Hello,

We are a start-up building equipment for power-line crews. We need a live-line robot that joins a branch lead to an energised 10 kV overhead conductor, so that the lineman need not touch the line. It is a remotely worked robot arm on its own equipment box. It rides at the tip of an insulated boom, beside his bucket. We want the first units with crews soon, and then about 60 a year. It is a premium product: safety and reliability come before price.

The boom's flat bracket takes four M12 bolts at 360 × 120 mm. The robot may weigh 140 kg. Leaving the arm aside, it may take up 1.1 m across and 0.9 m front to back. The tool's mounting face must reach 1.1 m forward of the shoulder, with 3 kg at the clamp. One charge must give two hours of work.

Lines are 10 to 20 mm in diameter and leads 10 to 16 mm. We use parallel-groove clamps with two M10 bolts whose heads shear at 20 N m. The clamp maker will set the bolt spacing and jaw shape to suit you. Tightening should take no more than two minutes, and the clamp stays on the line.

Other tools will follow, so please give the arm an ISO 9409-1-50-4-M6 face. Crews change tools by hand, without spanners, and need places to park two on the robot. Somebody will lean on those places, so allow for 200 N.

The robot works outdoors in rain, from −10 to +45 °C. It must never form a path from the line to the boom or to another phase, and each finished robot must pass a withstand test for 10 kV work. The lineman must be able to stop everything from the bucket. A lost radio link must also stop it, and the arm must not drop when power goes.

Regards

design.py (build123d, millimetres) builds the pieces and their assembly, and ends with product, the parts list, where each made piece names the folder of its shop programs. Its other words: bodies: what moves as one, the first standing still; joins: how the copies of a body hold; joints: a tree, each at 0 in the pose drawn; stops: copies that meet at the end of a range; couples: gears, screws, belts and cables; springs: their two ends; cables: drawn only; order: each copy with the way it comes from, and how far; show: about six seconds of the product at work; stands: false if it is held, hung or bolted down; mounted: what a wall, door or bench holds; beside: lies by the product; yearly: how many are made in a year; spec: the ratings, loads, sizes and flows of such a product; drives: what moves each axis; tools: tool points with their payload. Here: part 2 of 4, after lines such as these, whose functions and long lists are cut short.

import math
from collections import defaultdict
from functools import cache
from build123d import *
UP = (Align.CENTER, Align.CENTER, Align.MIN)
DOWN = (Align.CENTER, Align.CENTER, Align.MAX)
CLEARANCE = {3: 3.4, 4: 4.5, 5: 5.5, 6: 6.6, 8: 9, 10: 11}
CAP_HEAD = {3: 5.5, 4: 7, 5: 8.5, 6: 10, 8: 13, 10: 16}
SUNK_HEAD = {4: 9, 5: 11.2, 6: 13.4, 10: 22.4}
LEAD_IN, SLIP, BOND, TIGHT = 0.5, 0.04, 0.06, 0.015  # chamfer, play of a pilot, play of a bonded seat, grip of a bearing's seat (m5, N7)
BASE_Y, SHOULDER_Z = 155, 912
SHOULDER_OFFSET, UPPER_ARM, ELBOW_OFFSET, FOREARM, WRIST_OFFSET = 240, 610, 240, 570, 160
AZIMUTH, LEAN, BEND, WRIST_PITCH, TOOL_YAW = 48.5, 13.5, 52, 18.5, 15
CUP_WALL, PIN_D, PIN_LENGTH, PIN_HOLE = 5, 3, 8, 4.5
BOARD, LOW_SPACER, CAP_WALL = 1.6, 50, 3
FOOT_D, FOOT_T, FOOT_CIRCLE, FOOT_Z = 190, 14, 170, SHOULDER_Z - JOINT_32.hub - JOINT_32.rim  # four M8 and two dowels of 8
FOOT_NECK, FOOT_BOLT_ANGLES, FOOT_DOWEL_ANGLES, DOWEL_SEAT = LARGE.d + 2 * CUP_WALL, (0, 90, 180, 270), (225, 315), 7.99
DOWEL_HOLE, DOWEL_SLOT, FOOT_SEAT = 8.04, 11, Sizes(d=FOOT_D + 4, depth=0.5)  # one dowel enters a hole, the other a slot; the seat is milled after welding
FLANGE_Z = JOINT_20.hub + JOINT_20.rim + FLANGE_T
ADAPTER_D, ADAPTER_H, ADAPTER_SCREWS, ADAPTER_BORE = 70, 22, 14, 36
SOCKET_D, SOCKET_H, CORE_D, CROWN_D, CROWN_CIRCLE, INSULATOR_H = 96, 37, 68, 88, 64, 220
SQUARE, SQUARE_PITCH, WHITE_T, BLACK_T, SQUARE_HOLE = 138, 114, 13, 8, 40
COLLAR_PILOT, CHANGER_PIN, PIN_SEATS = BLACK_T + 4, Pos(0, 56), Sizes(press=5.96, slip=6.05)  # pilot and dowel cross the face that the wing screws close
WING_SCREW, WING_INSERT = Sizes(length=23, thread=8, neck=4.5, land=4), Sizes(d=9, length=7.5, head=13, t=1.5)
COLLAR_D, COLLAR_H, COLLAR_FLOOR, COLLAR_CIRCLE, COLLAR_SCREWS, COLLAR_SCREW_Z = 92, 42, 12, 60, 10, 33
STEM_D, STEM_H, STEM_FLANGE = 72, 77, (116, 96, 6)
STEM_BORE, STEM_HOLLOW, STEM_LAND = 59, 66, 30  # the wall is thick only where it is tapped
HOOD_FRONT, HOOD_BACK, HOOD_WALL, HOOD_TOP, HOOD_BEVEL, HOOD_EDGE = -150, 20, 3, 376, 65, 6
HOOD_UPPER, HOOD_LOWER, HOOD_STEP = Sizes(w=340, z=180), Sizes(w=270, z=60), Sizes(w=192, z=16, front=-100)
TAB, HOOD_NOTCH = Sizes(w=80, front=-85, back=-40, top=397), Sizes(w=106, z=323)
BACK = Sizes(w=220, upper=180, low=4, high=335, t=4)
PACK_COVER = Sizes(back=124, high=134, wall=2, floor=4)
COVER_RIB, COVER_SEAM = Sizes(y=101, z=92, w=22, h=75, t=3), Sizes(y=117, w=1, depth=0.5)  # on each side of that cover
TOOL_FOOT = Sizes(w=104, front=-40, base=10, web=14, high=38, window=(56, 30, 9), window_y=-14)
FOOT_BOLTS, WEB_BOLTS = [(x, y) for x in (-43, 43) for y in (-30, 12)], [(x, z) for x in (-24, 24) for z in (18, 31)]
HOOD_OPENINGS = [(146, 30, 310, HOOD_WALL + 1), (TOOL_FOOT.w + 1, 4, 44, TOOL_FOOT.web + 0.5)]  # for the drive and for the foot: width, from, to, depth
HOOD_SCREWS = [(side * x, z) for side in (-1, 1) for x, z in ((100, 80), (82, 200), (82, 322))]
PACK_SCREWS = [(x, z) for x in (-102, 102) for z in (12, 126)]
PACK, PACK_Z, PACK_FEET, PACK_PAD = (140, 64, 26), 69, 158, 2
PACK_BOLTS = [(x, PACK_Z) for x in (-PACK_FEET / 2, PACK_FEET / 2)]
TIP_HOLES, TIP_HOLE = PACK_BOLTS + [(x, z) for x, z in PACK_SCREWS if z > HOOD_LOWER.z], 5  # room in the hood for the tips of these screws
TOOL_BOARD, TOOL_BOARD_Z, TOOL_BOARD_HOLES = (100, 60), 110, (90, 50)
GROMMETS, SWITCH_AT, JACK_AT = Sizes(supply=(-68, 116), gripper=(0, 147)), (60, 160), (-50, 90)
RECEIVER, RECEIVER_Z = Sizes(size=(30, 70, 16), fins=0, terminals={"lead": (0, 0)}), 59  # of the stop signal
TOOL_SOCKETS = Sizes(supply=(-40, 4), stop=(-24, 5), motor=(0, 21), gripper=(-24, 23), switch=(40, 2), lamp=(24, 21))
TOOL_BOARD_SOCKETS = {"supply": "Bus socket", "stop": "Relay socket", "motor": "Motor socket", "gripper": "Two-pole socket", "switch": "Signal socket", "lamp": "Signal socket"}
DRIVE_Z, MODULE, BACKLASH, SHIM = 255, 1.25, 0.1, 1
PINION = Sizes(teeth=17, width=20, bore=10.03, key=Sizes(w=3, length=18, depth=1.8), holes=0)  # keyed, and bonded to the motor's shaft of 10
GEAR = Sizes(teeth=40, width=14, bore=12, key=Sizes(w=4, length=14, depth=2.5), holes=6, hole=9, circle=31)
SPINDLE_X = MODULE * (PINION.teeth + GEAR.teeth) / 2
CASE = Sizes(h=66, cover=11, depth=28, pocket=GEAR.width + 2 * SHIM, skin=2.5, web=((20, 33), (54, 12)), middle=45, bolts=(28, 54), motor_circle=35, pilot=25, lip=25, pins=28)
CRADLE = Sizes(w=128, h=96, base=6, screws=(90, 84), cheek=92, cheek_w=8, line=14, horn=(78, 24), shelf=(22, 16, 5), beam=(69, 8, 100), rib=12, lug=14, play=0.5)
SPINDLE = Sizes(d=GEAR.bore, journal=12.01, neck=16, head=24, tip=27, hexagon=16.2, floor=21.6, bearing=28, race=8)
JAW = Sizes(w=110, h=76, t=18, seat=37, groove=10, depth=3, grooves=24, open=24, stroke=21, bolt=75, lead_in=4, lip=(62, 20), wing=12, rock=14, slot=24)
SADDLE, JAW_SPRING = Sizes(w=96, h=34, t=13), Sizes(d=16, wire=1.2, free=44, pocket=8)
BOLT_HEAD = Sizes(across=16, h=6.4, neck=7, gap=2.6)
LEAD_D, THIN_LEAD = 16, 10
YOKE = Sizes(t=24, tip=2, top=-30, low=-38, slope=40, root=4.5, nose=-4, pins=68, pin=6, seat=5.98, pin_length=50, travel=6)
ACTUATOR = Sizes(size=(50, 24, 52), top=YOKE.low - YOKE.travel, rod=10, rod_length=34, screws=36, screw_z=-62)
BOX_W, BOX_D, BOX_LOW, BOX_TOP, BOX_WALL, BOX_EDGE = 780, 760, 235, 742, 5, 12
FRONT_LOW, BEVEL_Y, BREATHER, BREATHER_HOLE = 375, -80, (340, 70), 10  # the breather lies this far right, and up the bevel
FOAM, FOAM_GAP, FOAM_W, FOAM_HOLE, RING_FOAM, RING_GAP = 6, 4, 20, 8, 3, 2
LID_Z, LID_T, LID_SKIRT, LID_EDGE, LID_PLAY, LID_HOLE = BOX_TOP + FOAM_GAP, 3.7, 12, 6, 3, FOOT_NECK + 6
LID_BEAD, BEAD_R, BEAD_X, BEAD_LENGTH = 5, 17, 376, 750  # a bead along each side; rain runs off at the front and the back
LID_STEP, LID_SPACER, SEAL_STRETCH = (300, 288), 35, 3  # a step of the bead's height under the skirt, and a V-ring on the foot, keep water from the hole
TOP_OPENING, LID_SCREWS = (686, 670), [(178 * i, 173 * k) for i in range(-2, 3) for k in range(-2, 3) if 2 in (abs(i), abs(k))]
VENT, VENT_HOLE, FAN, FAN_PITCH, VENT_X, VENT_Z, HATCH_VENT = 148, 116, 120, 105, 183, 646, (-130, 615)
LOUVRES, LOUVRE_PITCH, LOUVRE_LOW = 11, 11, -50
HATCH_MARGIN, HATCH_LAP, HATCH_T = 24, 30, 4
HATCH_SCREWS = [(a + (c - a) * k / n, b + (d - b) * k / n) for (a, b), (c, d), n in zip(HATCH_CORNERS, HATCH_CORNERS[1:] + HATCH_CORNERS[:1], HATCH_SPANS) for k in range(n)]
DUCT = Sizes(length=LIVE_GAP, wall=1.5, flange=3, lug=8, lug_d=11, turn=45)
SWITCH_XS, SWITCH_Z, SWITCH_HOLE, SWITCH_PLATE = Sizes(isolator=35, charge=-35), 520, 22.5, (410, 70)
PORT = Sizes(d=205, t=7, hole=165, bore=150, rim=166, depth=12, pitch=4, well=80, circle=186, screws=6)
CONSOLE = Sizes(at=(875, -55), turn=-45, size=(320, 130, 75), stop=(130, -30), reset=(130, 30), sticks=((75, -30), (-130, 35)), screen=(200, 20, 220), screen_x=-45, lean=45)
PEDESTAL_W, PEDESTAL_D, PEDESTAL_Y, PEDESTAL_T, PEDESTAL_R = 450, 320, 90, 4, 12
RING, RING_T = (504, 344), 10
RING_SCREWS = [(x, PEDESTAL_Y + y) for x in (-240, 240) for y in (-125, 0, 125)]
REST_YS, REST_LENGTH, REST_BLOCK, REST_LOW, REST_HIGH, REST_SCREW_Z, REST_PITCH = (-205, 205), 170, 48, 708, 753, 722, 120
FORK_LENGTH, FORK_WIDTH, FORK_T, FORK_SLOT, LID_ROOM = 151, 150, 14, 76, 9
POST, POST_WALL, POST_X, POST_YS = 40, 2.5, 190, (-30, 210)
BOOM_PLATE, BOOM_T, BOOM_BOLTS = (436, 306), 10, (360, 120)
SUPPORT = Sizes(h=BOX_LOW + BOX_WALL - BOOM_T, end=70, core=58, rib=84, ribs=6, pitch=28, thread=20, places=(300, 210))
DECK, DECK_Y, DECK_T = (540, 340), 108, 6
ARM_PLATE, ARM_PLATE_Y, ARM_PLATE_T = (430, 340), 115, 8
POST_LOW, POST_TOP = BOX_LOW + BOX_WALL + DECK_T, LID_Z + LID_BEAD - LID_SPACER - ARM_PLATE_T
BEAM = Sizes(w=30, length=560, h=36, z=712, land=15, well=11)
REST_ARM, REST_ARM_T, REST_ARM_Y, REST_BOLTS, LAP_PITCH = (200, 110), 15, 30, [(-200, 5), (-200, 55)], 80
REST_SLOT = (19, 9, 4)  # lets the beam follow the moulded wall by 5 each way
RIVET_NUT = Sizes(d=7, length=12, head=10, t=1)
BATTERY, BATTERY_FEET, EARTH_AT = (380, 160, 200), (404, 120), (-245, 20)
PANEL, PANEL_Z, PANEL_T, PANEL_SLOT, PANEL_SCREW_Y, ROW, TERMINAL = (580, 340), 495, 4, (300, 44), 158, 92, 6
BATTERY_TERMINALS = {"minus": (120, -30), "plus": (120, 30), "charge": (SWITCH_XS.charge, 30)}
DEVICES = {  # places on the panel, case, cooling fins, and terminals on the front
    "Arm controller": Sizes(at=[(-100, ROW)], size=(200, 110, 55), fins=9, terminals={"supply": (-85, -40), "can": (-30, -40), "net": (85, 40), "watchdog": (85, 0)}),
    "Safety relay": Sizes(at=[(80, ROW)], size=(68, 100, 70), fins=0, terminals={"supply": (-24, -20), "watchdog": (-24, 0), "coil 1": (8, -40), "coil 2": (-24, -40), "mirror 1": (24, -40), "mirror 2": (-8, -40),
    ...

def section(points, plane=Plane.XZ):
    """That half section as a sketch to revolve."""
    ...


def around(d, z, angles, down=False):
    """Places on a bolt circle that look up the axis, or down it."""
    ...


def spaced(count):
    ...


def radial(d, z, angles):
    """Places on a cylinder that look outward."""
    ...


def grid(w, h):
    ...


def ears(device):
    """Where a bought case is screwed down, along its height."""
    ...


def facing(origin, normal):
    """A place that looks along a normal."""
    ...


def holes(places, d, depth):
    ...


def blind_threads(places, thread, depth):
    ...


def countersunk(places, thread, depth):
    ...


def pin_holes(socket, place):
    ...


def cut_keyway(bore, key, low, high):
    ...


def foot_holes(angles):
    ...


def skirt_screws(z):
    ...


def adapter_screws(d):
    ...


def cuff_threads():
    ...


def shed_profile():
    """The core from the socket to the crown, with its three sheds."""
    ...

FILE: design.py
def insulator_profile():
    pilot = SQUARE_HOLE - 0.1
    return [(0, ADAPTER_H), (ADAPTER_D, ADAPTER_H), (ADAPTER_D, 1, LEAD_IN), (SOCKET_D, 1, LEAD_IN), *shed_profile(),
            (CROWN_D, INSULATOR_H, LEAD_IN), (pilot, INSULATOR_H), (pilot, INSULATOR_H + 4, LEAD_IN), (0, INSULATOR_H + 4)]


def make_insulator():
    with BuildPart() as insulator:
        revolve(section(insulator_profile()))
        blind_threads(around(CROWN_CIRCLE, INSULATOR_H, spaced(4)), 6, 15)
        countersunk(adapter_screws(SOCKET_D), 5, 14)
        blind_threads(cuff_threads(), 4, 9)
    return insulator.part


def make_square_plate(thickness, circle, thread, from_below, pin, corner):
    """The white flange of the insulator, or the black plate of the changer that is bolted to it."""
    with BuildPart() as plate:
        with BuildSketch():
            RectangleRounded(SQUARE, SQUARE, 8)
            Circle(SQUARE_HOLE / 2, mode=Mode.SUBTRACT)
        extrude(amount=thickness)
        holes([Pos(x, y, thickness) for x, y in grid(SQUARE_PITCH, SQUARE_PITCH)], corner, thickness)
        countersunk(around(circle, 0 if from_below else thickness, spaced(4), down=from_below), thread, thickness)
        holes([CHANGER_PIN * Pos(Z=thickness)], pin, thickness)
    return plate.part


def make_insulator_flange():
    with BuildPart() as flange:
        add(make_square_plate(WHITE_T, CROWN_CIRCLE, 6, False, PIN_SEATS.press, 6))
        holes([Pos(x, y, WHITE_T) for x, y in grid(SQUARE_PITCH, SQUARE_PITCH)], CLEARANCE[6], WHITE_T - WING_SCREW.land)
    return flange.part


def make_changer_plate():
    return make_square_plate(BLACK_T, COLLAR_CIRCLE, 5, True, PIN_SEATS.slip, WING_INSERT.d)


def collar_profile():
    pilot = SQUARE_HOLE - 0.1
    return [(30, -COLLAR_PILOT, LEAD_IN), (pilot, -COLLAR_PILOT, 1), (pilot, 0), (COLLAR_D, 0, LEAD_IN), (COLLAR_D, COLLAR_H, 2), (STEM_D, COLLAR_H, 1), (STEM_D, COLLAR_FLOOR), (30, COLLAR_FLOOR, LEAD_IN)]


def collar_screws(d, z):
    return radial(d, z, spaced(COLLAR_SCREWS))


def make_changer_collar():
    with BuildPart() as collar:
        revolve(section(collar_profile()))
        holes(around(COLLAR_CIRCLE, COLLAR_FLOOR, spaced(4)), 5, COLLAR_FLOOR)
        countersunk(collar_screws(COLLAR_D, COLLAR_SCREW_Z), 4, 11)
    return collar.part


def stem_profile():
    return [(STEM_BORE, 0, LEAD_IN), (STEM_D - SLIP, 0, 1), (STEM_D - SLIP, STEM_H - STEM_FLANGE[2]), (STEM_BORE, STEM_H - STEM_FLANGE[2])]


def stem_threads():
    return [Rot(Z=-TOOL_YAW) * p for p in collar_screws(STEM_D, COLLAR_SCREW_Z - COLLAR_FLOOR)]


def make_tool_stem():
    width, depth, thickness = STEM_FLANGE
    with BuildPart() as stem:
        with BuildSketch(Plane.XY.offset(STEM_H)):
            RectangleRounded(width, depth, 8)
        extrude(amount=-thickness)
        revolve(section(stem_profile()))
        holes([Pos(Z=STEM_H)], STEM_HOLLOW, STEM_H - STEM_LAND)
        holes([Pos(x, y, STEM_H) for x, y in FOOT_BOLTS], CLEARANCE[5], thickness)
        holes(stem_threads(), 4, 8)
    return stem.part


# ================================================================ clamp tool
BACK_PLACE = Location(Plane((0, HOOD_BACK + BACK.t, 0), x_dir=(1, 0, 0), z_dir=(0, -1, 0)))  # the plate's x and y are the tool's x and z
DRIVE_PLACE = Location(Plane((0, HOOD_BACK, DRIVE_Z), x_dir=(1, 0, 0), z_dir=(0, 1, 0)))
LAMP_PLACE, JACK_PLACE = Pos(0, TAB.front + 15, TAB.top), Pos(*JACK_AT, BACK.low) * Rot(X=180)
SPINDLE_XS = (SPINDLE_X, -SPINDLE_X)


def from_behind(points, y=HOOD_BACK):
    return [facing((x, y, z), (0, 1, 0)) for x, z in points]


def make_tool_foot():
    f = TOOL_FOOT
    with BuildPart() as foot:
        with BuildSketch(Plane.YZ):
            Polygon((f.front, 0), (HOOD_BACK, 0), (HOOD_BACK, f.high), (HOOD_BACK - f.web, f.high), (HOOD_BACK - f.web, f.base), (f.front, f.base), align=None)
        extrude(amount=f.w / 2, both=True)
        with BuildSketch():  # lightening
            with Locations((0, f.window_y)):
                RectangleRounded(*f.window)
        extrude(amount=f.base, mode=Mode.SUBTRACT)
        blind_threads([facing((x, y, 0), (0, 0, -1)) for x, y in FOOT_BOLTS], 5, f.base + 2)
        holes(from_behind(WEB_BOLTS), 5, f.web)
    return foot.part


def back_plate_holes():
    """Round holes by diameter, apart from the countersunk ones."""
    on_drive = lambda points: [(x, DRIVE_Z + y) for x, y in points]
    return {CASE.lip + 1: on_drive([(x, 0) for x in SPINDLE_XS]), 12: list(vars(GROMMETS).values()), 10: [SWITCH_AT], CLEARANCE[5]: WEB_BOLTS, CLEARANCE[4]: HOOD_SCREWS,
            4.2: [(x, TOOL_BOARD_Z + y) for x, y in grid(*TOOL_BOARD_HOLES)], 4: PACK_SCREWS + PACK_BOLTS + [(y, RECEIVER_Z) for y in ears(RECEIVER)] + on_drive(grid(*CRADLE.screws))}


def case_bolts_on_plate():
    return [facing((x, DRIVE_Z + y, 0), (0, 0, -1)) for x, y in grid(*CASE.bolts)]


def back_plate_corners():
    """As wide as the battery cover below, and narrower above it."""
    right = [(BACK.w / 2, BACK.low), (BACK.w / 2, PACK_COVER.high), (BACK.upper / 2, PACK_COVER.high + 20), (BACK.upper / 2, BACK.high)]
    return right + [(-x, y) for x, y in right[::-1]]


def make_back_plate():
    with BuildPart() as plate:
        with BuildSketch() as outline:
            Polygon(*back_plate_corners(), align=None)
            fillet(outline.vertices(), 3)
            for d, points in back_plate_holes().items():
                with Locations(*points):
                    Circle(d / 2, mode=Mode.SUBTRACT)
        extrude(amount=BACK.t)
        countersunk(case_bolts_on_plate(), 5, BACK.t)
    return plate.part


def hood_body():
    eaves, behind = HOOD_TOP - HOOD_BEVEL, (Align.CENTER, Align.MAX, Align.MIN)
    with BuildPart() as body:
        with BuildSketch(Plane.YZ):
            Polygon((HOOD_FRONT, HOOD_UPPER.z), (HOOD_BACK, HOOD_UPPER.z), (HOOD_BACK, HOOD_TOP), (HOOD_FRONT + HOOD_BEVEL, HOOD_TOP), (HOOD_FRONT, eaves), align=None)
        extrude(amount=HOOD_UPPER.w / 2, both=True)
        with Locations((0, HOOD_BACK, HOOD_LOWER.z)):
            Box(HOOD_LOWER.w, HOOD_BACK - HOOD_FRONT, HOOD_UPPER.z - HOOD_LOWER.z, align=behind)
        with Locations((0, HOOD_BACK, HOOD_STEP.z)):
            Box(HOOD_STEP.w, HOOD_BACK - HOOD_STEP.front, HOOD_LOWER.z - HOOD_STEP.z, align=behind)
        with Locations((0, TAB.front, HOOD_NOTCH.z)):
            Box(HOOD_NOTCH.w, HOOD_BEVEL, HOOD_BEVEL, align=behind, mode=Mode.SUBTRACT)
        with Locations((0, TAB.back, eaves)):
            Box(TAB.w, TAB.back - TAB.front, TAB.top - eaves, align=behind)
        fillet(body.edges(), HOOD_EDGE)
    return body.part


def make_hood():
    with BuildPart() as hood:
        add(hood_body())
        offset(amount=-HOOD_WALL, mode=Mode.SUBTRACT)
        for width, low, high, depth in HOOD_OPENINGS:
            with BuildSketch(Plane.XZ.offset(-HOOD_BACK)):
                with Locations((0, (low + high) / 2)):
                    RectangleRounded(width, high - low, 6)
            extrude(amount=depth, mode=Mode.SUBTRACT)
        holes(from_behind(HOOD_SCREWS), 5, HOOD_WALL + 1)
        holes(from_behind(TIP_HOLES), TIP_HOLE, HOOD_WALL + 1)
        holes([LAMP_PLACE], 8.2, HOOD_WALL + 1)
    return hood.part


def make_battery_cover():
    near, depth, height, wall = HOOD_BACK + BACK.t, PACK_COVER.back - HOOD_BACK - BACK.t, PACK_COVER.high - BACK.low, PACK_COVER.wall
    with BuildPart() as cover:
        with BuildSketch(Plane.XZ.offset(-near)):
            with Locations((0, BACK.low + height / 2)):
                RectangleRounded(BACK.w, height, 3)
        extrude(amount=-depth)
        with BuildSketch(Plane.XZ.offset(-COVER_SEAM.y)), Locations((0, BACK.low + height / 2)):
            Rectangle(BACK.w + 2, height + 2)
            RectangleRounded(BACK.w - 2 * COVER_SEAM.depth, height - 2 * COVER_SEAM.depth, 2, mode=Mode.SUBTRACT)
        extrude(amount=-COVER_SEAM.w, mode=Mode.SUBTRACT)
        with BuildSketch(Plane.YZ), Locations((COVER_RIB.y, COVER_RIB.z)):
            RectangleRounded(COVER_RIB.w, COVER_RIB.h, 2)
        extrude(amount=BACK.w / 2 + COVER_RIB.t, both=True)
        with Locations((0, near, BACK.low + wall)):
            Box(BACK.w - 2 * wall, depth - wall, height - 2 * wall, align=(Align.CENTER, Align.MIN, Align.MIN), mode=Mode.SUBTRACT)
        with Locations(*from_behind(PACK_SCREWS, near)):  # screw wells
            Cylinder(7, depth - 1, align=UP)
        holes(from_behind(PACK_SCREWS, PACK_COVER.back), 10, depth - PACK_COVER.floor)
        holes(from_behind(PACK_SCREWS, near + PACK_COVER.floor), CLEARANCE[4], PACK_COVER.floor)
        holes([JACK_PLACE], 8.3, wall)  # charging socket
    return cover.part


CASE_TOP, CASE_FLOOR, CASE_LOW = -CASE.cover, -CASE.cover - CASE.pocket, -CASE.cover - CASE.depth
GEAR_ROOM, CASE_PINS = MODULE * (GEAR.teeth + 2) + 4, [(0, -CASE.pins), (0, CASE.pins)]
GEAR_Z, PINION_Z = CASE_FLOOR + SHIM, CASE_TOP - SHIM - PINION.width


def case_web():
    """The thick part of the gear case's floor and cover, round bearings, motor and screws."""
    (x1, y1), (x2, y2) = CASE.web
    right = [(x1, -y1), (x2, -y2), (x2, y2), (x1, y1)]
    return right + [(-x, -y) for x, y in right]


def add_case_body(shell, web):
    """The round-ended shell and the web, each between two heights."""
    with BuildSketch(Plane.XY.offset(shell[0])) as outline:
        SlotCenterToCenter(2 * SPINDLE_X, CASE.h)
    extrude(outline.sketch, shell[1] - shell[0])
    with BuildSketch(Plane.XY.offset(web[0])) as thick:
        Polygon(*case_web(), align=None)
    extrude(thick.sketch, web[1] - web[0])


def make_gear_case():
    with BuildPart() as case:
        add_case_body((CASE_FLOOR - CASE.skin, CASE_TOP), (CASE_LOW, CASE_FLOOR))
        holes([Pos(x, 0, CASE_TOP) for x in SPINDLE_XS], GEAR_ROOM, CASE.pocket)
        holes([Pos(Z=CASE_TOP)], CASE.middle, CASE.pocket)
        holes([Pos(x, 0, CASE_FLOOR) for x in SPINDLE_XS], SPINDLE.bearing - TIGHT, SPINDLE.race)
        holes([Pos(x, 0, CASE_FLOOR) for x in SPINDLE_XS], 22, SPINDLE.race + 1.5)
        holes([Pos(Z=CASE_FLOOR)], CASE.pilot + SLIP, CASE.depth)
        holes(around(CASE.motor_circle, CASE_FLOOR, spaced(4)), CLEARANCE[4], CASE.depth)
        holes(around(CASE.motor_circle, CASE_FLOOR, spaced(4)), 8, 4)
        blind_threads([Pos(x, y, CASE_TOP) for x, y in grid(*CASE.bolts)], 5, 12)
        holes([Pos(x, y, CASE_TOP) for x, y in CASE_PINS], PIN_D, PIN_HOLE)
    return case.part


def make_gear_cover():
    under = lambda points: [facing((x, y, CASE_TOP), (0, 0, -1)) for x, y in points]
    with BuildPart() as cover:
        add_case_body((CASE_TOP, CASE_TOP + CASE.skin), (CASE_TOP, 0))
        holes(under([(x, 0) for x in SPINDLE_XS]), SPINDLE.bearing - TIGHT, SPINDLE.race)
        holes(under([(x, 0) for x in SPINDLE_XS]), CASE.lip, CASE.cover)
        holes(under(grid(*CASE.bolts)), CLEARANCE[5], CASE.cover)
        holes(under(CASE_PINS), PIN_D + 0.02, PIN_HOLE)
    return cover.part


def involute_wheel(teeth):
    """Teeth of 20 degrees, one of them centred on +x."""
    pitch = MODULE * teeth / 2
    base, root, tip = pitch * math.cos(math.radians(20)), pitch - 1.25 * MODULE, pitch + MODULE
    roll = lambda r: math.tan(math.acos(min(base / r, 1))) - math.acos(min(base / r, 1))
    half = lambda r: (math.pi * MODULE / 2 - BACKLASH) / (2 * pitch) + roll(pitch) - roll(r)
    radii = [root + (tip - root) * k / 5 for k in range(6)]
    with BuildSketch() as wheel:
        with BuildLine():
            for k in range(teeth):
                point = lambda r, side, k=k: (r * math.cos(2 * math.pi * k / teeth + side * half(r)), r * math.sin(2 * math.pi * k / teeth + side * half(r)))
                Spline([point(r, -1) for r in radii])
                Line(point(tip, -1), point(tip, 1))
                Spline([point(r, 1) for r in radii[::-1]])
                Line(point(root, 1), point(root, -1, k + 1))
        make_face()
    return wheel.sketch


def gear_holes(g):
    return around(g.circle, g.width, spaced(g.holes)) if g.holes else []


def make_gear(g):
    with BuildPart() as gear:
        extrude(involute_wheel(g.teeth), g.width, dir=(0, 0, 1))
        holes([Pos(Z=g.width)], g.bore, g.width)
        cut_keyway(g.bore, g.key, 0, g.width)
        if g.holes:
            holes(gear_holes(g), g.hole, g.width)
    return gear.part


SPINDLE_KEY = Location(Plane((SPINDLE.d / 2 - GEAR.key.depth, 0, GEAR_Z + GEAR.width / 2), x_dir=(0, 0, 1), z_dir=(1, 0, 0)))


def spindle_profile():
    s, low, shoulder = SPINDLE, CASE_FLOOR - SPINDLE.race, CASE_TOP + SPINDLE.race
    return [(0, low), (s.journal, low, LEAD_IN), (s.journal, shoulder), (s.neck, shoulder), (s.neck, s.floor - 9), (s.head, s.floor - 5), (s.head, s.tip, LEAD_IN), (0, s.tip)]


def hexagon_reliefs():
    return around(SPINDLE.hexagon + 1.2, SPINDLE.tip, range(0, 360, 60))


def make_spindle():
    """Shaft of a gear, with a magnetic socket for the head of a clamp bolt."""
    s = SPINDLE
    with BuildPart() as spindle:
        revolve(section(spindle_profile()))
        with BuildSketch(Plane.XY.offset(s.floor)):
            RegularPolygon(s.hexagon / 2, 6, major_radius=False)
        extrude(amount=s.tip - s.floor, mode=Mode.SUBTRACT)
        holes(hexagon_reliefs(), 3, s.tip - s.floor)
        holes([Pos(Z=s.floor)], 10.1, 3)
        with BuildSketch(Plane(SPINDLE_KEY)):
            SlotOverall(GEAR.key.length, GEAR.key.w)
        extrude(amount=GEAR.key.w, mode=Mode.SUBTRACT)
    return spindle.part


GEARHEAD, GEARMOTOR_LENGTH = 56, 106


def make_gearmotor():
    with BuildPart() as motor:
        revolve(section([(0, -GEARMOTOR_LENGTH), (38, -GEARMOTOR_LENGTH, 2), (38, -GEARHEAD), (42, -GEARHEAD, 1), (42, 0, LEAD_IN), (CASE.pilot, 0), (CASE.pilot, 2, 0.3), (12.1, 2), (12.1, -10), (0, -10)]))
        holes(around(CASE.motor_circle, 0, spaced(4)), 4, 10)
    return motor.part


def make_gearmotor_shaft():
    seat, key = PINION_Z - CASE_LOW, PINION.key
    with BuildPart() as shaft:
        revolve(section([(0, -10), (12, -10), (12, seat), (10, seat), (10, seat + PINION.width, LEAD_IN), (0, seat + PINION.width)]))
        with Locations((0, 0, seat + 1)):
            Box(5 + key.w - key.depth, key.w, key.length, align=(Align.MIN, Align.CENTER, Align.MIN))
    return shaft.part


LEAD_Z = JAW.seat + JAW.t - JAW.depth + LEAD_D / 2
GRIP_PLACE = Pos(0, JAW.grooves, LEAD_Z) * Rot(X=90)
CHEEK_X = JAW.w / 2 + CRADLE.play
FAR_JAW_PLACE = Pos(Z=JAW.seat + JAW.t + JAW.open) * Rot(Y=180)
ROCK_Z, ON_LEAD = JAW.groove - JAW.depth, JAW.open + 2 * JAW.depth - LEAD_D  # the far jaw's pivot, before its face; its stroke to the lead as drawn


def guide_places(z):
    return [Pos(x, 0, z) for x in (-YOKE.pins / 2, YOKE.pins / 2)]


def actuator_screws(y):
    return [facing((x, y, ACTUATOR.screw_z), (0, 1, 0)) for x in (-ACTUATOR.screws / 2, ACTUATOR.screws / 2)]


def make_cradle():
    """Seats the near jaw, and guides the far one between its cheeks and on two shelves. Its horns lead the line into the jaws, and its beam carries the gripper."""
    c, top, groove, anvil, bed = CRADLE, BACK.t + CRADLE.base, LEAD_Z - LEAD_D / 2, JAW.grooves - LEAD_D / 2, LEAD_Z - ACTUATOR.size[1] / 2
    (shelf_x, shelf_w, shelf_t), (beam, beam_t, end), shelf = c.shelf, c.beam, JAW.h / 2 + 0.3
    from_beam, spine, slit = (Align.CENTER, Align.MIN, Align.MAX), LEAD_Z - YOKE.t / 2 - c.play, anvil - THIN_LEAD / 2
    with BuildPart() as cradle:
        with BuildSketch(Plane.XY.offset(BACK.t)):
            RectangleRounded(c.w, c.h, 6)
        extrude(amount=c.base)
        with Locations(*[(x, 0, top) for x in SPINDLE_XS]):
            Cylinder(17, JAW.seat - top, align=UP)
        for side in (1, -1):
            with BuildSketch(Plane.YZ.offset(side * CHEEK_X)):  # horn, spine, and cheek with a slit for the finger
                Polygon((-c.horn[0], BACK.t), (beam + beam_t, BACK.t), (beam + beam_t, spine), (slit, spine), (slit, groove + c.play), (anvil, groove + c.play), (anvil, c.cheek - 4),
                        (anvil - 4, c.cheek), (4 - c.line, c.cheek), (-c.line, c.cheek - 4), (-c.line, groove), (-JAW.h / 2, groove), (-c.horn[0], c.horn[1]), align=None)
            extrude(amount=c.cheek_w, dir=(side, 0, 0))
            with BuildSketch(Plane.YZ.offset(side * shelf_x)):
                Polygon((shelf, top), (c.h / 2, top), (c.h / 2, JAW.seat), (shelf + shelf_t, spine), (shelf + shelf_t, c.cheek), (shelf, c.cheek), align=None)
            extrude(amount=shelf_w, dir=(side, 0, 0))
        with Locations((0, beam, bed)):
            Box(2 * CHEEK_X, beam_t, bed - BACK.t, align=from_beam)
            Box(YOKE.pins + c.lug, end - beam, beam_t, align=from_beam)
            with GridLocations(ACTUATOR.screws, 0, 2, 1):
                Box(c.rib, end - beam, bed - BACK.t, align=from_beam)
        with Locations((0, beam, LEAD_Z + c.lug / 2)), GridLocations(YOKE.pins, 0, 2, 1):
            Box(c.lug, end - beam, LEAD_Z + c.lug / 2 - bed, align=from_beam)
        holes([GRIP_PLACE * p for p in guide_places(YOKE.low)], YOKE.pin + 0.3, YOKE.pin_length)
        holes([GRIP_PLACE * p for p in actuator_screws(bed - LEAD_Z)], 5, 13)
        holes([Pos(x, 0, JAW.seat) for x in SPINDLE_XS], SPINDLE.head + 2, JAW.seat)
        holes([Pos(x, y, top) for x, y in grid(*c.screws)], CLEARANCE[4], c.base)
    return cradle.part


def finger_notch():
    """Corners of the notch in a finger: over the nose, down the sloping flank, round the root and up the flat flank. Both flanks touch the lead."""
    r, sin, cos = LEAD_D / 2, math.sin(math.radians(YOKE.slope)), math.cos(math.radians(YOKE.slope))
    return [(YOKE.t / 2 + 1, YOKE.nose, 0), ((r + YOKE.nose * cos) / sin, YOKE.nose, 0), (-r, -r * (1 + sin) / cos, YOKE.root), (-r, YOKE.tip + 1, 0)]


def make_gripper_yoke():
    with BuildPart() as yoke:
        with Locations((0, 0, YOKE.low)):
            Box(2 * (CHEEK_X + CRADLE.cheek_w), YOKE.t, YOKE.tip - YOKE.low, align=UP)
        with Locations((0, 0, YOKE.top)):
            Box(2 * CHEEK_X, YOKE.t, YOKE.tip - YOKE.top, align=UP, mode=Mode.SUBTRACT)
        with BuildSketch(Plane.YZ) as notch:
            Polygon(*[corner[:2] for corner in finger_notch()], (YOKE.t, YOKE.tip + 1), align=None)
            fillet(notch.vertices().sort_by(Axis.Y)[0], YOKE.root)
        extrude(amount=JAW.w, both=True, mode=Mode.SUBTRACT)
        holes(guide_places(YOKE.top), YOKE.seat, YOKE.top - YOKE.low)
        countersunk([Pos(Z=YOKE.top)], 5, YOKE.top - YOKE.low)
    return yoke.part


def make_gripper_actuator():
    a = ACTUATOR
    with BuildPart() as actuator:
        with Locations((0, 0, a.top)):
            Box(*a.size, align=DOWN)
        fillet(actuator.edges().filter_by(Axis.Z), 2)
        holes([Pos(Z=a.top)], a.rod + 0.1, a.rod_length + 1)
        holes(actuator_screws(a.size[1] / 2), CLEARANCE[4], a.size[1])
    return actuator.part


def make_gripper_rod():
    with BuildPart() as rod:
        with Locations((0, 0, YOKE.low)):
            Cylinder(ACTUATOR.rod / 2, ACTUATOR.rod_length, align=DOWN)
        holes([Pos(Z=YOKE.low)], 5, 12)
    return rod.part


def cut_grooves():
    """In a jaw's face at z = 0: a round groove for the line, and one for the lead whose floor is flat from where the thinnest lead lies to the thickest."""
    flat = (LEAD_D - THIN_LEAD) / 2
    with BuildSketch(Plane.YZ) as grooves:
        with Locations((-JAW.grooves, ROCK_Z)):
            Circle(JAW.groove)
        with Locations((JAW.grooves - flat / 2, ROCK_Z)):
            SlotCenterToCenter(flat, 2 * JAW.groove)
    extrude(grooves.sketch, JAW.w, both=True, mode=Mode.SUBTRACT)


def bolt_places(z=0):
    return [Pos(x, 0, z) for x in SPINDLE_XS]


def make_near_jaw():
    with BuildPart() as jaw:
        with BuildSketch(Plane.YZ) as end:
            Rectangle(JAW.h, JAW.t, align=(Align.CENTER, Align.MAX))
            chamfer(end.vertices().group_by(Axis.Y)[0], JAW.t / 2)
            chamfer(end.vertices().group_by(Axis.Y)[-1], JAW.lead_in)
        extrude(amount=JAW.w / 2, both=True)
        cut_grooves()
        holes(bolt_places(), CLEARANCE[10], JAW.t)
        holes(bolt_places(), JAW_SPRING.d + 0.5, JAW_SPRING.pocket)
    return jaw.part


def make_far_jaw():
    """Its back and its lower edge are round about its pivot, and the bolts pass in slots. Its lip and the cradle's horns make a mouth 75 wide for the line."""
    mouth, (reach, flare) = JAW.h / 2 - JAW.lead_in, JAW.lip
    with BuildPart() as jaw:
        with BuildSketch(Plane.YZ) as end:
            Rectangle(JAW.h, JAW.wing, align=(Align.CENTER, Align.MAX))
            chamfer(end.vertices().group_by(Axis.Y)[-1], JAW.lead_in)
            with Locations((0, ROCK_Z)):
                Circle(JAW.h / 2, mode=Mode.INTERSECT)
                Circle(JAW.t + ROCK_Z)
            Rectangle(JAW.h, JAW.h, align=(Align.CENTER, Align.MIN), mode=Mode.SUBTRACT)
            Polygon((-mouth, 0), (-reach, -flare), (3 - reach, -flare - 4), (3 - mouth, -4), align=None)
        extrude(amount=JAW.w / 2, both=True)
        cut_grooves()
        with BuildSketch(), Locations(*bolt_places()):
            SlotOverall(JAW.slot, CLEARANCE[10], rotation=90)
        extrude(amount=-JAW.t, mode=Mode.SUBTRACT)
    return jaw.part


def make_saddle_nut():
    with BuildPart() as saddle:
        with BuildSketch(Plane.YZ) as end:
            with Locations((0, -JAW.t - SADDLE.t)):
                Rectangle(SADDLE.h, SADDLE.t + 2, align=(Align.CENTER, Align.MIN))
            chamfer(end.vertices().group_by(Axis.Y)[0], 6)
            chamfer(end.vertices().group_by(Axis.Y)[-1], 4)
            with Locations((0, ROCK_Z)):
                Circle(JAW.t + ROCK_Z, mode=Mode.SUBTRACT)
        extrude(amount=SADDLE.w / 2, both=True)
        holes(bolt_places(), 10, JAW.t + SADDLE.t)
    return saddle.part


def make_clamp_bolt():
    """A shear-head bolt: the socket turns the outer hexagon, which breaks off at the neck and leaves the clamp free of the tool."""
    head = BOLT_HEAD
    with BuildPart() as bolt:
        revolve(section([*shank(10, JAW.bolt), (10, 0), (head.neck, 0), (head.neck, head.h + head.gap), (0, head.h + head.gap)]))
        with BuildSketch(Plane.XY, Plane.XY.offset(head.h + head.gap)):
            RegularPolygon(head.across / 2, 6, major_radius=False)
        extrude(amount=head.h)
    return bolt.part


def make_lead():
    """The stripped end of the branch lead; the rest, which hangs down to the pole, is left off."""
    tip, bare = -CRADLE.w / 2 - 8, HOOD_UPPER.w / 2 + 12
    with BuildPart() as lead:
        with Locations(Plane.YZ.offset(tip)):
            Cylinder(LEAD_D / 2, bare - tip, align=UP)
        with BuildSketch(Plane.YZ.offset(bare)):
            Circle(11)
        revolve(axis=Axis((bare, 170, 0), (0, 0, 1)), revolution_arc=45)
    return lead.part


def tool_socket_place(use):
    return Pos(*getattr(TOOL_SOCKETS, use)) * Rot(Z=90 * (use in ("motor", "gripper", "lamp")))


def make_tool_board():
    with BuildPart() as board:
        with BuildSketch():
            Rectangle(*TOOL_BOARD)
            with Locations(*grid(*TOOL_BOARD_HOLES)):
                Circle(1.6, mode=Mode.SUBTRACT)
        extrude(amount=BOARD)
        for use, socket in TOOL_BOARD_SOCKETS.items():
            pin_holes(socket, tool_socket_place(use))
    return board.part


def make_tool_battery():
    with BuildPart() as pack:
        Box(*PACK, align=UP)
        fillet(pack.edges().filter_by(Axis.X).group_by(Axis.Z)[-1], 6)
        Box(PACK_FEET + 14, 24, 4, align=UP)
        holes([Pos(x, 0, 4) for x in (-PACK_FEET / 2, PACK_FEET / 2)], CLEARANCE[4], 4)
    return pack.part


def make_stepped(*steps):
    """A small round bought part from (diameter, from z, to z)."""
    with BuildPart() as piece:
        for d, low, high in steps:
            with Locations((0, 0, low)):
                Cylinder(d / 2, high - low, align=UP)
    return piece.part


def make_charge_jack():
    with BuildPart() as jack:
        revolve(section([(0, -13), (6.5, -13), (6.5, -8), (8, -8), (8, 0), (10, 0), (10, 2), (5.6, 2), (5.6, -8), (0, -8)]))
    return jack.part


def make_grommet():
    with BuildPart() as grommet:
        revolve(section([(6, -BACK.t), (12, -BACK.t, LEAD_IN), (12, 0), (16, 0), (16, 1.5, LEAD_IN), (6, 1.5)]))
    return grommet.part


# ================================================================ box
SIDE_VIEW = [(-BOX_D / 2, BOX_TOP), (-BOX_D / 2, FRONT_LOW), (BEVEL_Y, BOX_LOW), (BOX_D / 2, BOX_LOW), (BOX_D / 2, BOX_TOP)]
FLOOR_OPENING = (BOOM_PLATE[0] + 10, BOOM_PLATE[1] + 10)
POSTS = [(x, y) for y in POST_YS for x in (-POST_X, POST_X)]
VENT_PLACES = [Location(Plane((x, -BOX_D / 2, VENT_Z), x_dir=(1, 0, 0), z_dir=(0, -1, 0))) for x in (-VENT_X, VENT_X)]
DUCT_PLACES = [vent * Pos(Z=-BOX_WALL) * Rot(X=180) for vent in VENT_PLACES]
FAN_PLACE = Pos(Z=DUCT.length) * Rot(Z=DUCT.turn)

PORT_PLACE, SWITCH_FACE = (Location(Plane((0, y, SWITCH_Z), x_dir=(1, 0, 0), z_dir=(0, 1, 0))) for y in (BOX_D / 2, POST_YS[1] + POST / 2 + RIVET_NUT.t + PANEL_T))
SWITCH_PLACES = {name: SWITCH_FACE * Pos(X=x) for name, x in vars(SWITCH_XS).items()}
SIDE_PLACE = Location(Plane.YZ.offset(BOX_W / 2))
BEVEL = math.degrees(math.atan2(FRONT_LOW - BOX_LOW, BOX_D / 2 + BEVEL_Y))
BREATHER_PLACE = Pos(BREATHER[0], BEVEL_Y, BOX_LOW) * Rot(X=180 - BEVEL) * Pos(Y=BREATHER[1])


def side_outline(inset, radius):
    with BuildSketch() as outline:
        Polygon(*SIDE_VIEW, align=None)
        if inset:
            offset(amount=-inset)
        if radius:
            fillet(outline.vertices(), radius)
    return outline.sketch


def box_body(inset=0):
    with BuildPart() as body:
        extrude(Plane.YZ * side_outline(inset, 0), BOX_W / 2 - inset, both=True)
        fillet(body.edges(), BOX_EDGE - inset)
    return body.part


def rest_screws(x):
    return [facing((x, y + dy, REST_SCREW_Z), (1, 0, 0)) for y in REST_YS for dy in (-REST_PITCH / 2, REST_PITCH / 2)]


def port_screws(z=0):
    return around(PORT.circle, z, spaced(PORT.screws))


def fan_screws(z=0):
    return [Pos(x, y, z) for x, y in grid(FAN_PITCH, FAN_PITCH)]


def make_fan_duct():
    """Its flange lies on the wall. The fan's lugs stand between the flange's screws, so that a driver reaches these."""
    with BuildPart() as duct:
        with BuildSketch():
            RectangleRounded(FAN + 2, FAN + 2, 6)
        extrude(amount=DUCT.flange)
        Cylinder(VENT_HOLE / 2 + DUCT.wall, DUCT.length, align=UP)
        with BuildSketch(Plane(FAN_PLACE)):
            for diagonal in (45, 135):
                SlotCenterToCenter(FAN_PITCH * math.sqrt(2), DUCT.lug_d, rotation=diagonal)
        extrude(amount=-DUCT.lug)
        holes([FAN_PLACE], VENT_HOLE, DUCT.length)
        holes(fan_screws(DUCT.flange), CLEARANCE[4], DUCT.flange)
        holes([FAN_PLACE * p for p in fan_screws()], 5, DUCT.lug)
    return duct.part


def make_box_shell():
    through = BOX_WALL + 1
    with BuildPart() as shell:
        add(box_body())
        add(box_body(BOX_WALL), mode=Mode.SUBTRACT)
        with BuildSketch(Plane.XY.offset(BOX_TOP)):  # opening under the lid
            RectangleRounded(*TOP_OPENING, 20)
            with Locations(*LID_SCREWS):
                Circle(2.5)
        extrude(amount=-through, mode=Mode.SUBTRACT)
        with BuildSketch(Plane.XY.offset(BOX_LOW)):  # opening for the frame
            with Locations((0, PEDESTAL_Y)):
                RectangleRounded(*FLOOR_OPENING, 12)
            with Locations(*RING_SCREWS):
                Circle(CLEARANCE[6] / 2)
        extrude(amount=through, mode=Mode.SUBTRACT)
        extrude(SIDE_PLACE * side_outline(HATCH_MARGIN + HATCH_LAP, 20), through, dir=(-1, 0, 0), mode=Mode.SUBTRACT)
        holes([SIDE_PLACE * Pos(*p) for p in HATCH_SCREWS], 5, through)
        holes(VENT_PLACES, VENT_HOLE, through)
        holes([v * Pos(*p) for v in VENT_PLACES for p in grid(FAN_PITCH, FAN_PITCH)], CLEARANCE[4], through)
        holes([PORT_PLACE], PORT.hole, through)
        holes([PORT_PLACE * p for p in port_screws()], 5, through)
        holes([BREATHER_PLACE], BREATHER_HOLE, through)
        holes(rest_screws(through - BOX_W / 2), CLEARANCE[8], through)
    return shell.part


def lid_form(skirt=LID_SKIRT, wall=0.0):
    """The room under the lid, or with a wall its outside: a drafted skirt, the flat at z = 0, two beads and the round step."""
    play = LID_PLAY + wall + (skirt - LID_SKIRT) * math.tan(math.radians(3))
    with BuildPart() as beads:
        with Locations(*[(x, 0, LID_BEAD - BEAD_R) for x in (-BEAD_X, BEAD_X)]):
            Cylinder(BEAD_R + wall, BEAD_LENGTH + 2 * wall, rotation=(90, 0, 0))
        fillet(beads.edges().filter_by(GeomType.CIRCLE), BEAD_R - 2 + wall)
        split(bisect_by=Plane.XY.offset(wall - 2))
    with BuildPart() as form:
        with BuildSketch(Plane.XY.offset(-skirt)):
            RectangleRounded(BOX_W + 2 * play, BOX_D + 2 * play, BOX_EDGE + play)
        extrude(amount=skirt + wall, taper=3)
        fillet(form.edges().group_by(Axis.Z)[-1], LID_EDGE + wall)
        with Locations((0, BASE_Y, wall)):
            Cone(*(d / 2 + wall / 3 for d in LID_STEP), LID_BEAD, align=UP)
        fillet(form.edges().group_by(Axis.Z)[-1], LID_EDGE + wall)
        add(beads.part)
    return form.part


def on_base(places):
    """Places round the base joint's axis, as points of the box's plan."""
    return [(p.position.X, BASE_Y + p.position.Y) for p in places]


def make_lid():
    top = LID_BEAD + LID_T + 1
    with BuildPart() as lid:
        add(lid_form(wall=LID_T))
        add(lid_form(), mode=Mode.SUBTRACT)
        holes([Pos(0, BASE_Y, top)], LID_HOLE, top)
        holes([Pos(x, y, top) for x, y in LID_SCREWS + on_base(skirt_screws(0))], CLEARANCE[4], top)
    return lid.part


def make_flat(thickness, outline, windows=(), round_holes=()):
    """A piece of sheet from (width, height, radius), windows (width, height, radius, x, y) and holes (diameter, points)."""
    with BuildPart() as flat:
        with BuildSketch():
            RectangleRounded(*outline)
            for *size, x, y in windows:
                with Locations((x, y)):
                    RectangleRounded(*size, mode=Mode.SUBTRACT)
            for d, points in round_holes:
                with Locations(*points):
                    Circle(d / 2, mode=Mode.SUBTRACT)
        extrude(amount=thickness)
    return flat.part


def shifted(points, y):
    return [(a, b - y) for a, b in points]


def device_screws():
    return [(x, y + ear) for d in DEVICES.values() for x, y in d.at for ear in ears(d)]


RING_WINDOW = (PEDESTAL_W + 0.3, PEDESTAL_D + 0.3, PEDESTAL_R + 0.15, 0, 0)
SUPPORTS = [(x, PEDESTAL_Y + y) for x, y in grid(*SUPPORT.places)]
FOOT_DOWELS = shifted(on_base(foot_holes(FOOT_DOWEL_ANGLES)), ARM_PLATE_Y)
FLATS = {
    "Boom plate": (BOOM_T, (*BOOM_PLATE, 10), [(180, 200, 30, 0, 0)], [(13.5, grid(*BOOM_BOLTS))]),
    "Deck": (DECK_T, (*DECK, 10), [(290, 110, 20, 0, PEDESTAL_Y - DECK_Y)],
             [(6, shifted(RING_SCREWS, DECK_Y)), (5, shifted(grid(*BATTERY_FEET), DECK_Y - PEDESTAL_Y)), (CLEARANCE[10], shifted(SUPPORTS, DECK_Y))]),
    "Arm plate": (ARM_PLATE_T, (*ARM_PLATE, 10), [(60, 150, 20, x, -25) for x in (-155, 155)],
                  [(60, [(0, BASE_Y - ARM_PLATE_Y)]), (8, shifted(on_base(foot_holes(FOOT_BOLT_ANGLES)) + REST_BOLTS, ARM_PLATE_Y)), (4, shifted(on_base(skirt_screws(0)), ARM_PLATE_Y)), (DOWEL_SEAT, FOOT_DOWELS)]),
    "Switch plate": (PANEL_T, (*SWITCH_PLATE, 8), [], [(CLEARANCE[5], [(-POST_X, 0), (POST_X, 0)]), (SWITCH_HOLE, [(x, 0) for x in vars(SWITCH_XS).values()])]),
    "Panel": (PANEL_T, (*PANEL, 8), [(*PANEL_SLOT, 12, 0, 0)], [(CLEARANCE[5], grid(2 * POST_X, 2 * PANEL_SCREW_Y)), (4, device_screws())]),
    "Pedestal flange": (RING_T, (*RING, 10), [RING_WINDOW], [(CLEARANCE[6], shifted(RING_SCREWS, PEDESTAL_Y))]),
    "Pedestal gasket": (RING_FOAM, (*RING, 10), [RING_WINDOW], [(12, shifted(RING_SCREWS, PEDESTAL_Y))]),
    "Battery pad": (PACK_PAD, (PACK_FEET + 14, PACK[1], 3), [], [(CLEARANCE[4], [(-PACK_FEET / 2, 0), (PACK_FEET / 2, 0)])]),
    "Lid gasket": (FOAM, (TOP_OPENING[0] + 2 * FOAM_W + 2, TOP_OPENING[1] + 2 * FOAM_W + 2, 8), [(TOP_OPENING[0] + 2, TOP_OPENING[1] + 2, 6, 0, 0)], [(FOAM_HOLE, LID_SCREWS)]),
}


def boom_screws():
    return [facing((x, y, 0), (0, 0, -1)) for x, y in grid(*SUPPORT.places)]


def make_boom_plate():
    with BuildPart() as plate:
        add(make_flat(*FLATS["Boom plate"]))
        countersunk(boom_screws(), 10, BOOM_T)
    return plate.part


def make_arm_plate():
    with BuildPart() as plate:
        add(make_flat(*FLATS["Arm plate"]))
        holes([Pos(0, BASE_Y - ARM_PLATE_Y, ARM_PLATE_T)], FOOT_SEAT.d, FOOT_SEAT.depth)
    return plate.part


def make_hatch():
    with BuildPart() as hatch:
        extrude(side_outline(HATCH_MARGIN, 14), HATCH_T, dir=(0, 0, 1))
        holes([Pos(*HATCH_VENT, HATCH_T)], VENT_HOLE, HATCH_T)
        holes([Pos(*p, HATCH_T) for p in HATCH_SCREWS] + [Pos(*HATCH_VENT, HATCH_T) * Pos(*p) for p in grid(FAN_PITCH, FAN_PITCH)], CLEARANCE[4], HATCH_T)
    return hatch.part


GASKET_INSET = HATCH_MARGIN + (HATCH_LAP - FOAM_W) / 2


def make_hatch_gasket():
    with BuildPart() as gasket:
        extrude(side_outline(GASKET_INSET, 8), FOAM, dir=(0, 0, 1))
        extrude(side_outline(GASKET_INSET + FOAM_W, 6), FOAM, dir=(0, 0, 1), mode=Mode.SUBTRACT)
        holes([Pos(*p, FOAM) for p in HATCH_SCREWS], FOAM_HOLE, FOAM)
    return gasket.part


PEDESTAL_H, PEDESTAL_SEAM = BOX_LOW - RING_GAP, 0.4


def make_pedestal():
    with BuildPart() as pedestal:
        with BuildSketch():
            RectangleRounded(PEDESTAL_W, PEDESTAL_D, PEDESTAL_R)
            RectangleRounded(PEDESTAL_W - 2 * PEDESTAL_T, PEDESTAL_D - 2 * PEDESTAL_T, PEDESTAL_R - PEDESTAL_T, mode=Mode.SUBTRACT)
            with Locations((0, PEDESTAL_D / 2)):  # welded seam
                Rectangle(PEDESTAL_SEAM, 3 * PEDESTAL_T, mode=Mode.SUBTRACT)
        extrude(amount=PEDESTAL_H)
    return pedestal.part


POST_LENGTH, RAIL_LENGTH = POST_TOP - POST_LOW, 2 * POST_X - POST
PANEL_NUTS = [facing((0, -POST / 2, PANEL_Z + y - POST_LOW), (0, -1, 0)) for y in (-PANEL_SCREW_Y, PANEL_SCREW_Y)]
SWITCH_NUTS = [facing((0, POST / 2, SWITCH_Z - POST_LOW), (0, 1, 0))]
POST_HOLES = {RIVET_NUT.d: PANEL_NUTS + SWITCH_NUTS}
RAIL_HOLES = {5: [facing((0, -POST / 2, RAIL_LENGTH / 2), (0, -1, 0))]}


def make_square_tube(length, drilled):
    """A post or rail of the frame, with holes by diameter that also vent it for welding."""
    with BuildPart() as tube:
        with BuildSketch():
            RectangleRounded(POST, POST, 2 * POST_WALL)
            RectangleRounded(POST - 2 * POST_WALL, POST - 2 * POST_WALL, POST_WALL, mode=Mode.SUBTRACT)
        extrude(amount=length)
        for d, places in drilled.items():
            holes(places, d, POST_WALL + 1)
    return tube.part


BEAM_X = BOX_WALL + (BEAM.w - BOX_W) / 2
REST_ARM_X = BEAM_X + (REST_ARM[0] - BEAM.w) / 2 + 1  # its end clears the shell's inner fillet
BEAM_PLACE, LAP_Z = Pos(BEAM_X, 0, BEAM.z), POST_TOP + ARM_PLATE_T - BEAM.z
LAP_SCREWS = [facing((0, REST_ARM_Y + y, -BEAM.h / 2), (0, 0, -1)) for y in (-LAP_PITCH / 2, LAP_PITCH / 2)]
LAP_THREADS = [(BEAM_X - REST_ARM_X, y) for y in (-LAP_PITCH / 2, LAP_PITCH / 2)]
REST_SLOTS = [(*REST_SLOT, x - REST_ARM_X, y - REST_ARM_Y) for x, y in REST_BOLTS]


def beam_screws(x):
    return [Pos(Z=-BEAM.z) * p for p in rest_screws(x)]


def make_rest_beam():
    """A bar along the wall, with a notch for its arm and wells for the screws of the rests."""
    with BuildPart() as beam:
        Box(BEAM.w, BEAM.length, BEAM.h)
        with Locations((0, REST_ARM_Y, LAP_Z)):
            Box(BEAM.w, REST_ARM[1] + 2 * BOND, BEAM.h, align=UP, mode=Mode.SUBTRACT)
        holes(LAP_SCREWS, CLEARANCE[6], BEAM.h)
        holes(beam_screws(BEAM.w / 2), CLEARANCE[6], BEAM.w)
        holes(beam_screws(BEAM.w / 2), BEAM.well, BEAM.w - BEAM.land)
    return beam.part


def make_rest_arm():
    return make_flat(REST_ARM_T, (*REST_ARM, 3), REST_SLOTS, [(6, LAP_THREADS)])


FORK_SCREWS, FORK_CENTRE = [(-28, y) for y in (-40, 40)], -LID_ROOM - FORK_LENGTH + 55
FORK_PADS = [(FORK_CENTRE + x, y) for x, y in grid(50, 98)]  # a parked tool's stem squeezes past the first two bumpers and nests between the four
REST_NOTCH = LID_Z - LID_SKIRT - 2


def make_rest_block():
    """x = 0 lies on the box's left wall; a rebate clears the lid."""
    with BuildPart() as block:
        with Locations((0, 0, REST_LOW)):
            Box(REST_BLOCK, REST_LENGTH, REST_HIGH - REST_LOW, align=(Align.MAX, Align.CENTER, Align.MIN))
        with Locations((0, 0, REST_NOTCH)):
            Box(2 * LID_ROOM, REST_LENGTH, REST_HIGH - REST_NOTCH, align=UP, mode=Mode.SUBTRACT)
        blind_threads([facing((0, y, REST_SCREW_Z), (1, 0, 0)) for y in (-REST_PITCH / 2, REST_PITCH / 2)], 6, 17)
        blind_threads([Pos(x, y, REST_HIGH) for x, y in FORK_SCREWS], 6, 19)
    return block.part


def fork_corners():
    """Outline with corner radii: the slot takes a parked tool's stem."""
    tip, root, side, slot = -LID_ROOM - FORK_LENGTH, -LID_ROOM, FORK_WIDTH / 2, FORK_SLOT / 2
    return [(tip, -side, 12), (root, -side, 3), (root, side, 3), (tip, side, 12), (tip, slot, 12), (FORK_CENTRE + slot, slot, 30), (FORK_CENTRE + slot, -slot, 30), (tip, -slot, 12)]


def make_rest_fork():
    with BuildPart() as fork:
        with BuildSketch() as outline:
            Polygon(*[c[:2] for c in fork_corners()], align=None)
            for x, y, radius in fork_corners():
                fillet(outline.vertices().sort_by_distance((x, y, 0))[0], radius)
        extrude(amount=FORK_T)
        countersunk([Pos(x, y, FORK_T) for x, y in FORK_SCREWS], 6, FORK_T)
        holes([Pos(x, y, FORK_T) for x, y in FORK_PADS], 8, FORK_T)
    return fork.part


# ================================================================ box: bought pieces
def grille_threads():
    return [facing((x, y, 0), (0, 0, -1)) for x, y in grid(FAN_PITCH, FAN_PITCH)]


def make_grille():
    with BuildPart() as grille:
        with BuildSketch():
            RectangleRounded(VENT, VENT, 3)
        extrude(amount=14)
        with BuildSketch(Plane.YZ):  # louvres that shed the rain
            with Locations(*[(LOUVRE_LOW + LOUVRE_PITCH * k, 14) for k in range(LOUVRES)]):
                Polygon((-4, 0), (3, -7), (8, -7), (4, 0), align=None)
        extrude(amount=VENT / 2 - 3, both=True, mode=Mode.SUBTRACT)
        holes([Pos(Z=8)], VENT_HOLE, 8)
        holes(grille_threads(), 4, 6.5)
    return grille.part


def make_fan():
    with BuildPart() as fan:
        with BuildSketch():
            RectangleRounded(FAN, FAN, 6)
            Circle(VENT_HOLE / 2, mode=Mode.SUBTRACT)
            with Locations(*grid(FAN_PITCH, FAN_PITCH)):
                Circle(CLEARANCE[4] / 2, mode=Mode.SUBTRACT)
        extrude(amount=25)
        Cylinder(21, 25, align=UP)
        with Locations((0, 0, 25)):
            Box(118, 5, 2, align=DOWN)
            Box(5, 118, 2, align=DOWN)
        with Locations(*around(74, 11, spaced(7))):
            Box(36, 20, 1.5, rotation=(40, 0, 0))
    return fan.part


def make_battery():
    length, width, height = BATTERY
    with BuildPart() as battery:
        Box(*BATTERY, align=UP)
        fillet(battery.edges().filter_by(Axis.X).group_by(Axis.Z)[-1], 10)
        Box(BATTERY_FEET[0] + 20, width - 16, 4, align=UP)
        holes([Pos(x, y, 4) for x, y in grid(*BATTERY_FEET)], CLEARANCE[5], 4)
        with Locations(*[(x, y, height) for x, y in BATTERY_TERMINALS.values()]):
            Cylinder(10, 2 * TERMINAL, align=UP)
    return battery.part


def make_device(d):
    """A case with two ears, cooling fins and terminals."""
    width, height, depth = d.size
    with BuildPart() as device:
        with BuildSketch():
            Circle(width / 2) if width == height else RectangleRounded(width, height, 4)
        extrude(amount=depth)
        Box(20, height + 26, 4, align=UP)
        holes([Pos(0, y, 4) for y in ears(d)], CLEARANCE[4], 4)
        if d.fins:
            with Locations((0, 0, depth)), GridLocations(12, 0, d.fins, 1):
                Box(6, height / 3, 8, align=DOWN, mode=Mode.SUBTRACT)
        with Locations(*[(x, y, depth) for x, y in d.terminals.values()]):
            Cylinder(5.5, TERMINAL, align=UP)
    return device.part


def support_threads():
    return [Pos(Z=SUPPORT.h), Rot(X=180)]


def make_post_insulator():
    s = SUPPORT
    ribs = [(d, s.h / 2 + s.pitch * (k - (s.ribs - 1) / 2) + z) for k in range(s.ribs) for d, z in ((s.core, -7), (s.rib, -2), (s.rib, 2), (s.core, 7))]
    with BuildPart() as insulator:
        revolve(section([(0, 0), (s.end, 0, 1), (s.end, s.thread), (s.core, s.thread + 8), *ribs, (s.core, s.h - s.thread - 8), (s.end, s.h - s.thread), (s.end, s.h, 1), (0, s.h)]))
        holes(support_threads(), 10, s.thread)
    return insulator.part


def make_slot_bush():
    width, height = PANEL_SLOT
    with BuildPart() as bush:
        with BuildSketch():
            RectangleRounded(width, height, 12)
        extrude(amount=-PANEL_T - 1)
        with BuildSketch():
            RectangleRounded(width + 4, height + 4, 14)
        extrude(amount=1.5)
        with BuildSketch():
            RectangleRounded(width - 4, height - 4, 10)
        extrude(amount=2 * PANEL_T, both=True, mode=Mode.SUBTRACT)
    return bush.part


def make_stop_button():
    with BuildPart() as button:
        revolve(section([(0, 0), (30, 0), (30, 8), (18, 8), (18, 16), (40, 16), (40, 28, 5), (0, 28)]))
    return button.part


SCREEN_PLACE = Pos(CONSOLE.screen_x, 0, CONSOLE.size[2] - 10) * Rot(X=CONSOLE.lean)


def make_console_screen():
    with BuildPart() as screen:
        Box(*CONSOLE.screen, align=UP)
        fillet(screen.edges().filter_by(Axis.Y).group_by(Axis.Z)[-1], 15)
    return screen.part


def make_console():
    """The case, with two joysticks and the slot in which the screen stands."""
    with BuildPart() as console:
        Box(*CONSOLE.size, align=UP)
        fillet(console.edges().filter_by(Axis.Z), 8)
        with Locations(*[(x, y, CONSOLE.size[2]) for x, y in CONSOLE.sticks]):
            Cone(14, 7, 30, align=UP)
        add(SCREEN_PLACE * make_console_screen(), mode=Mode.SUBTRACT)
    return console.part


def make_port_ring():
    p = PORT
    with BuildPart() as port:
        revolve(section([(p.bore, -p.depth), (p.hole - 1, -p.depth, 1), (p.hole - 1, 0), (p.d, 0), (p.d, p.t, 3), (p.rim + 1, p.t), (p.rim + 1, 3), (p.bore, 3)]))
        holes(port_screws(p.t), CLEARANCE[4], p.t)
    return port.part


def make_port_lid():
    """A screw lid with a bar across a well for the fingers; its O-ring is left off."""
    p = PORT
    with BuildPart() as lid:
        revolve(section([(0, 3 - p.depth), (p.bore, 3 - p.depth, 1), (p.bore, 3), (p.rim, 3), (p.rim, p.t, 1), (0, p.t)]))
        holes([Pos(Z=p.t)], p.well, p.depth)
        with Locations((0, 0, p.t)):
            Box(p.well + 2, 10, p.depth, align=DOWN)
    return lid.part


def make_isolator():
    with BuildPart() as isolator:
        revolve(section([(0, -50), (22, -50, 1), (22, 0), (48, 0), (48, 10, 2), (0, 10)]))
        Box(44, 10, 28, align=UP)
    return isolator.part


# ================================================================ fasteners
def cut_hexagon(across, top, depth):
    with BuildSketch(Plane.XY.offset(top)) as hexagon:
        RegularPolygon(across / 2, 6, major_radius=False)
    extrude(hexagon.sketch, -depth, mode=Mode.SUBTRACT)


def shank(d, length):
    return [(0, -length), (d, -length, 0.5)]


def make_cap_screw(d, length):
    with BuildPart() as screw:
        revolve(section([*shank(d, length), (d, 0), (CAP_HEAD[d], 0), (CAP_HEAD[d], d, 0.4), (0, d)]))
        cut_hexagon({3: 2.5, 4: 3, 5: 4, 6: 5, 8: 6, 10: 8}[d], d, 0.55 * d)
    return screw.part


def make_sunk_screw(d, length):
    with BuildPart() as screw:
        revolve(section([*shank(d, length), (d, (d - SUNK_HEAD[d]) / 2), (SUNK_HEAD[d], 0), (0, 0)]))
        cut_hexagon({4: 2.5, 5: 3, 6: 4, 10: 6}[d], 0, 0.44 * d)
    return screw.part


def make_button_screw(d, length):
    head, height = {3: 5.7, 4: 7.6, 5: 9.5, 6: 10.5}[d], 0.55 * d
    with BuildPart() as screw:
        revolve(section([*shank(d, length), (d, 0), (head, 0), (head, 0.2 * height), (0.75 * head, 0.7 * height), (0.45 * head, height), (0, height)]))
        cut_hexagon({3: 2, 4: 2.5, 5: 3, 6: 4}[d], height, 0.6 * height)
    return screw.part


def make_hexagon(across, height, bore=0, depth=0, stud=0, stud_length=0):
    """A nut or a threaded spacer."""
    with BuildPart() as piece:
        with BuildSketch():
            RegularPolygon(across / 2, 6, major_radius=False)
        extrude(amount=height)
        if bore:
            holes([Pos(Z=height)], bore, depth or height)
        if stud:
            revolve(section([*shank(stud, stud_length), (stud, 0), (0, 0)]))
    return piece.part


def make_wing_screw():
    """Its neck is thinner than the core of the thread, and slides in the flange's tapped land."""
    s = WING_SCREW
    with BuildPart() as screw:
        Cone(6, 5, 7.8, align=UP)
        with BuildSketch(Plane.XZ):
            Polygon((4, 1), (15, 11), (15, 14), (11, 15.6), (4, 7.8), align=None)
            mirror(about=Plane.YZ)
        extrude(amount=1.2, both=True)
        revolve(section([*shank(6, s.length), (6, s.thread - s.length), (s.neck, s.thread - s.length), (s.neck, 0), (0, 0)]))
    return screw.part


def make_wing_insert():
    """Pressed in from the tool's side, so that the wing screw pulls its head against the changer plate."""
    i = WING_INSERT
    with BuildPart() as insert:
        revolve(section([(6, -i.length), (i.d, -i.length, 0.3), (i.d, 0), (i.head, 0), (i.head, i.t), (6, i.t)]))
    return insert.part


def make_pin(d, length):
    with BuildPart() as pin:
        revolve(section([(0, 0), (d, 0, 0.1 * d), (d, length, 0.1 * d), (0, length)]))
    return pin.part


def make_key(k):
    with BuildPart() as key:
        with BuildSketch():
            SlotOverall(k.length, k.w)
        extrude(amount=k.w)
    return key.part


def make_rivet_nut():
    """As sold; the bulge that setting raises behind the wall is left off."""
    r = RIVET_NUT
    with BuildPart() as nut:
        revolve(section([(5, -r.length), (r.d, -r.length, 0.3), (r.d, 0), (r.head, 0), (r.head, r.t), (5, r.t)]))
    return nut.part


def joint_hubs():
    """Where each joint's axis meets its branch: z runs to the cap, x along the branch."""
    z_along_x = Location(Plane((0, 0, 0), x_dir=(0, 0, 1), z_dir=(1, 0, 0)))
    j1 = Pos(0, BASE_Y, SHOULDER_Z) * Rot(Z=AZIMUTH)
    j2 = j1 * Pos(X=SHOULDER_OFFSET) * z_along_x * Rot(Z=LEAN)
    j3 = j2 * Pos(X=UPPER_ARM) * Rot(Z=180)
    elbow = j3 * Pos(Z=-ELBOW_OFFSET) * Rot(Z=180 + BEND) * Rot(X=180)
    j4 = elbow * Pos(X=FOREARM) * Rot(Z=180)
    j5 = j4 * Pos(Z=-WRIST_OFFSET) * Rot(Z=-WRIST_PITCH) * z_along_x
    j6 = j5 * Pos(Z=-WRIST_OFFSET) * Rot(Z=-90) * z_along_x
    return j1, j2, j3, elbow, j4, j5, j6


HUB_1, HUB_2, HUB_3, ELBOW, HUB_4, HUB_5, HUB_6 = joint_hubs()
FOOT = Pos(0, BASE_Y, FOOT_Z)
FLANGE = HUB_6 * Rot(X=180) * Pos(Z=FLANGE_Z) * Rot(Z=180)
COLLAR = FLANGE * Pos(Z=INSULATOR_H + WHITE_T + BLACK_T)
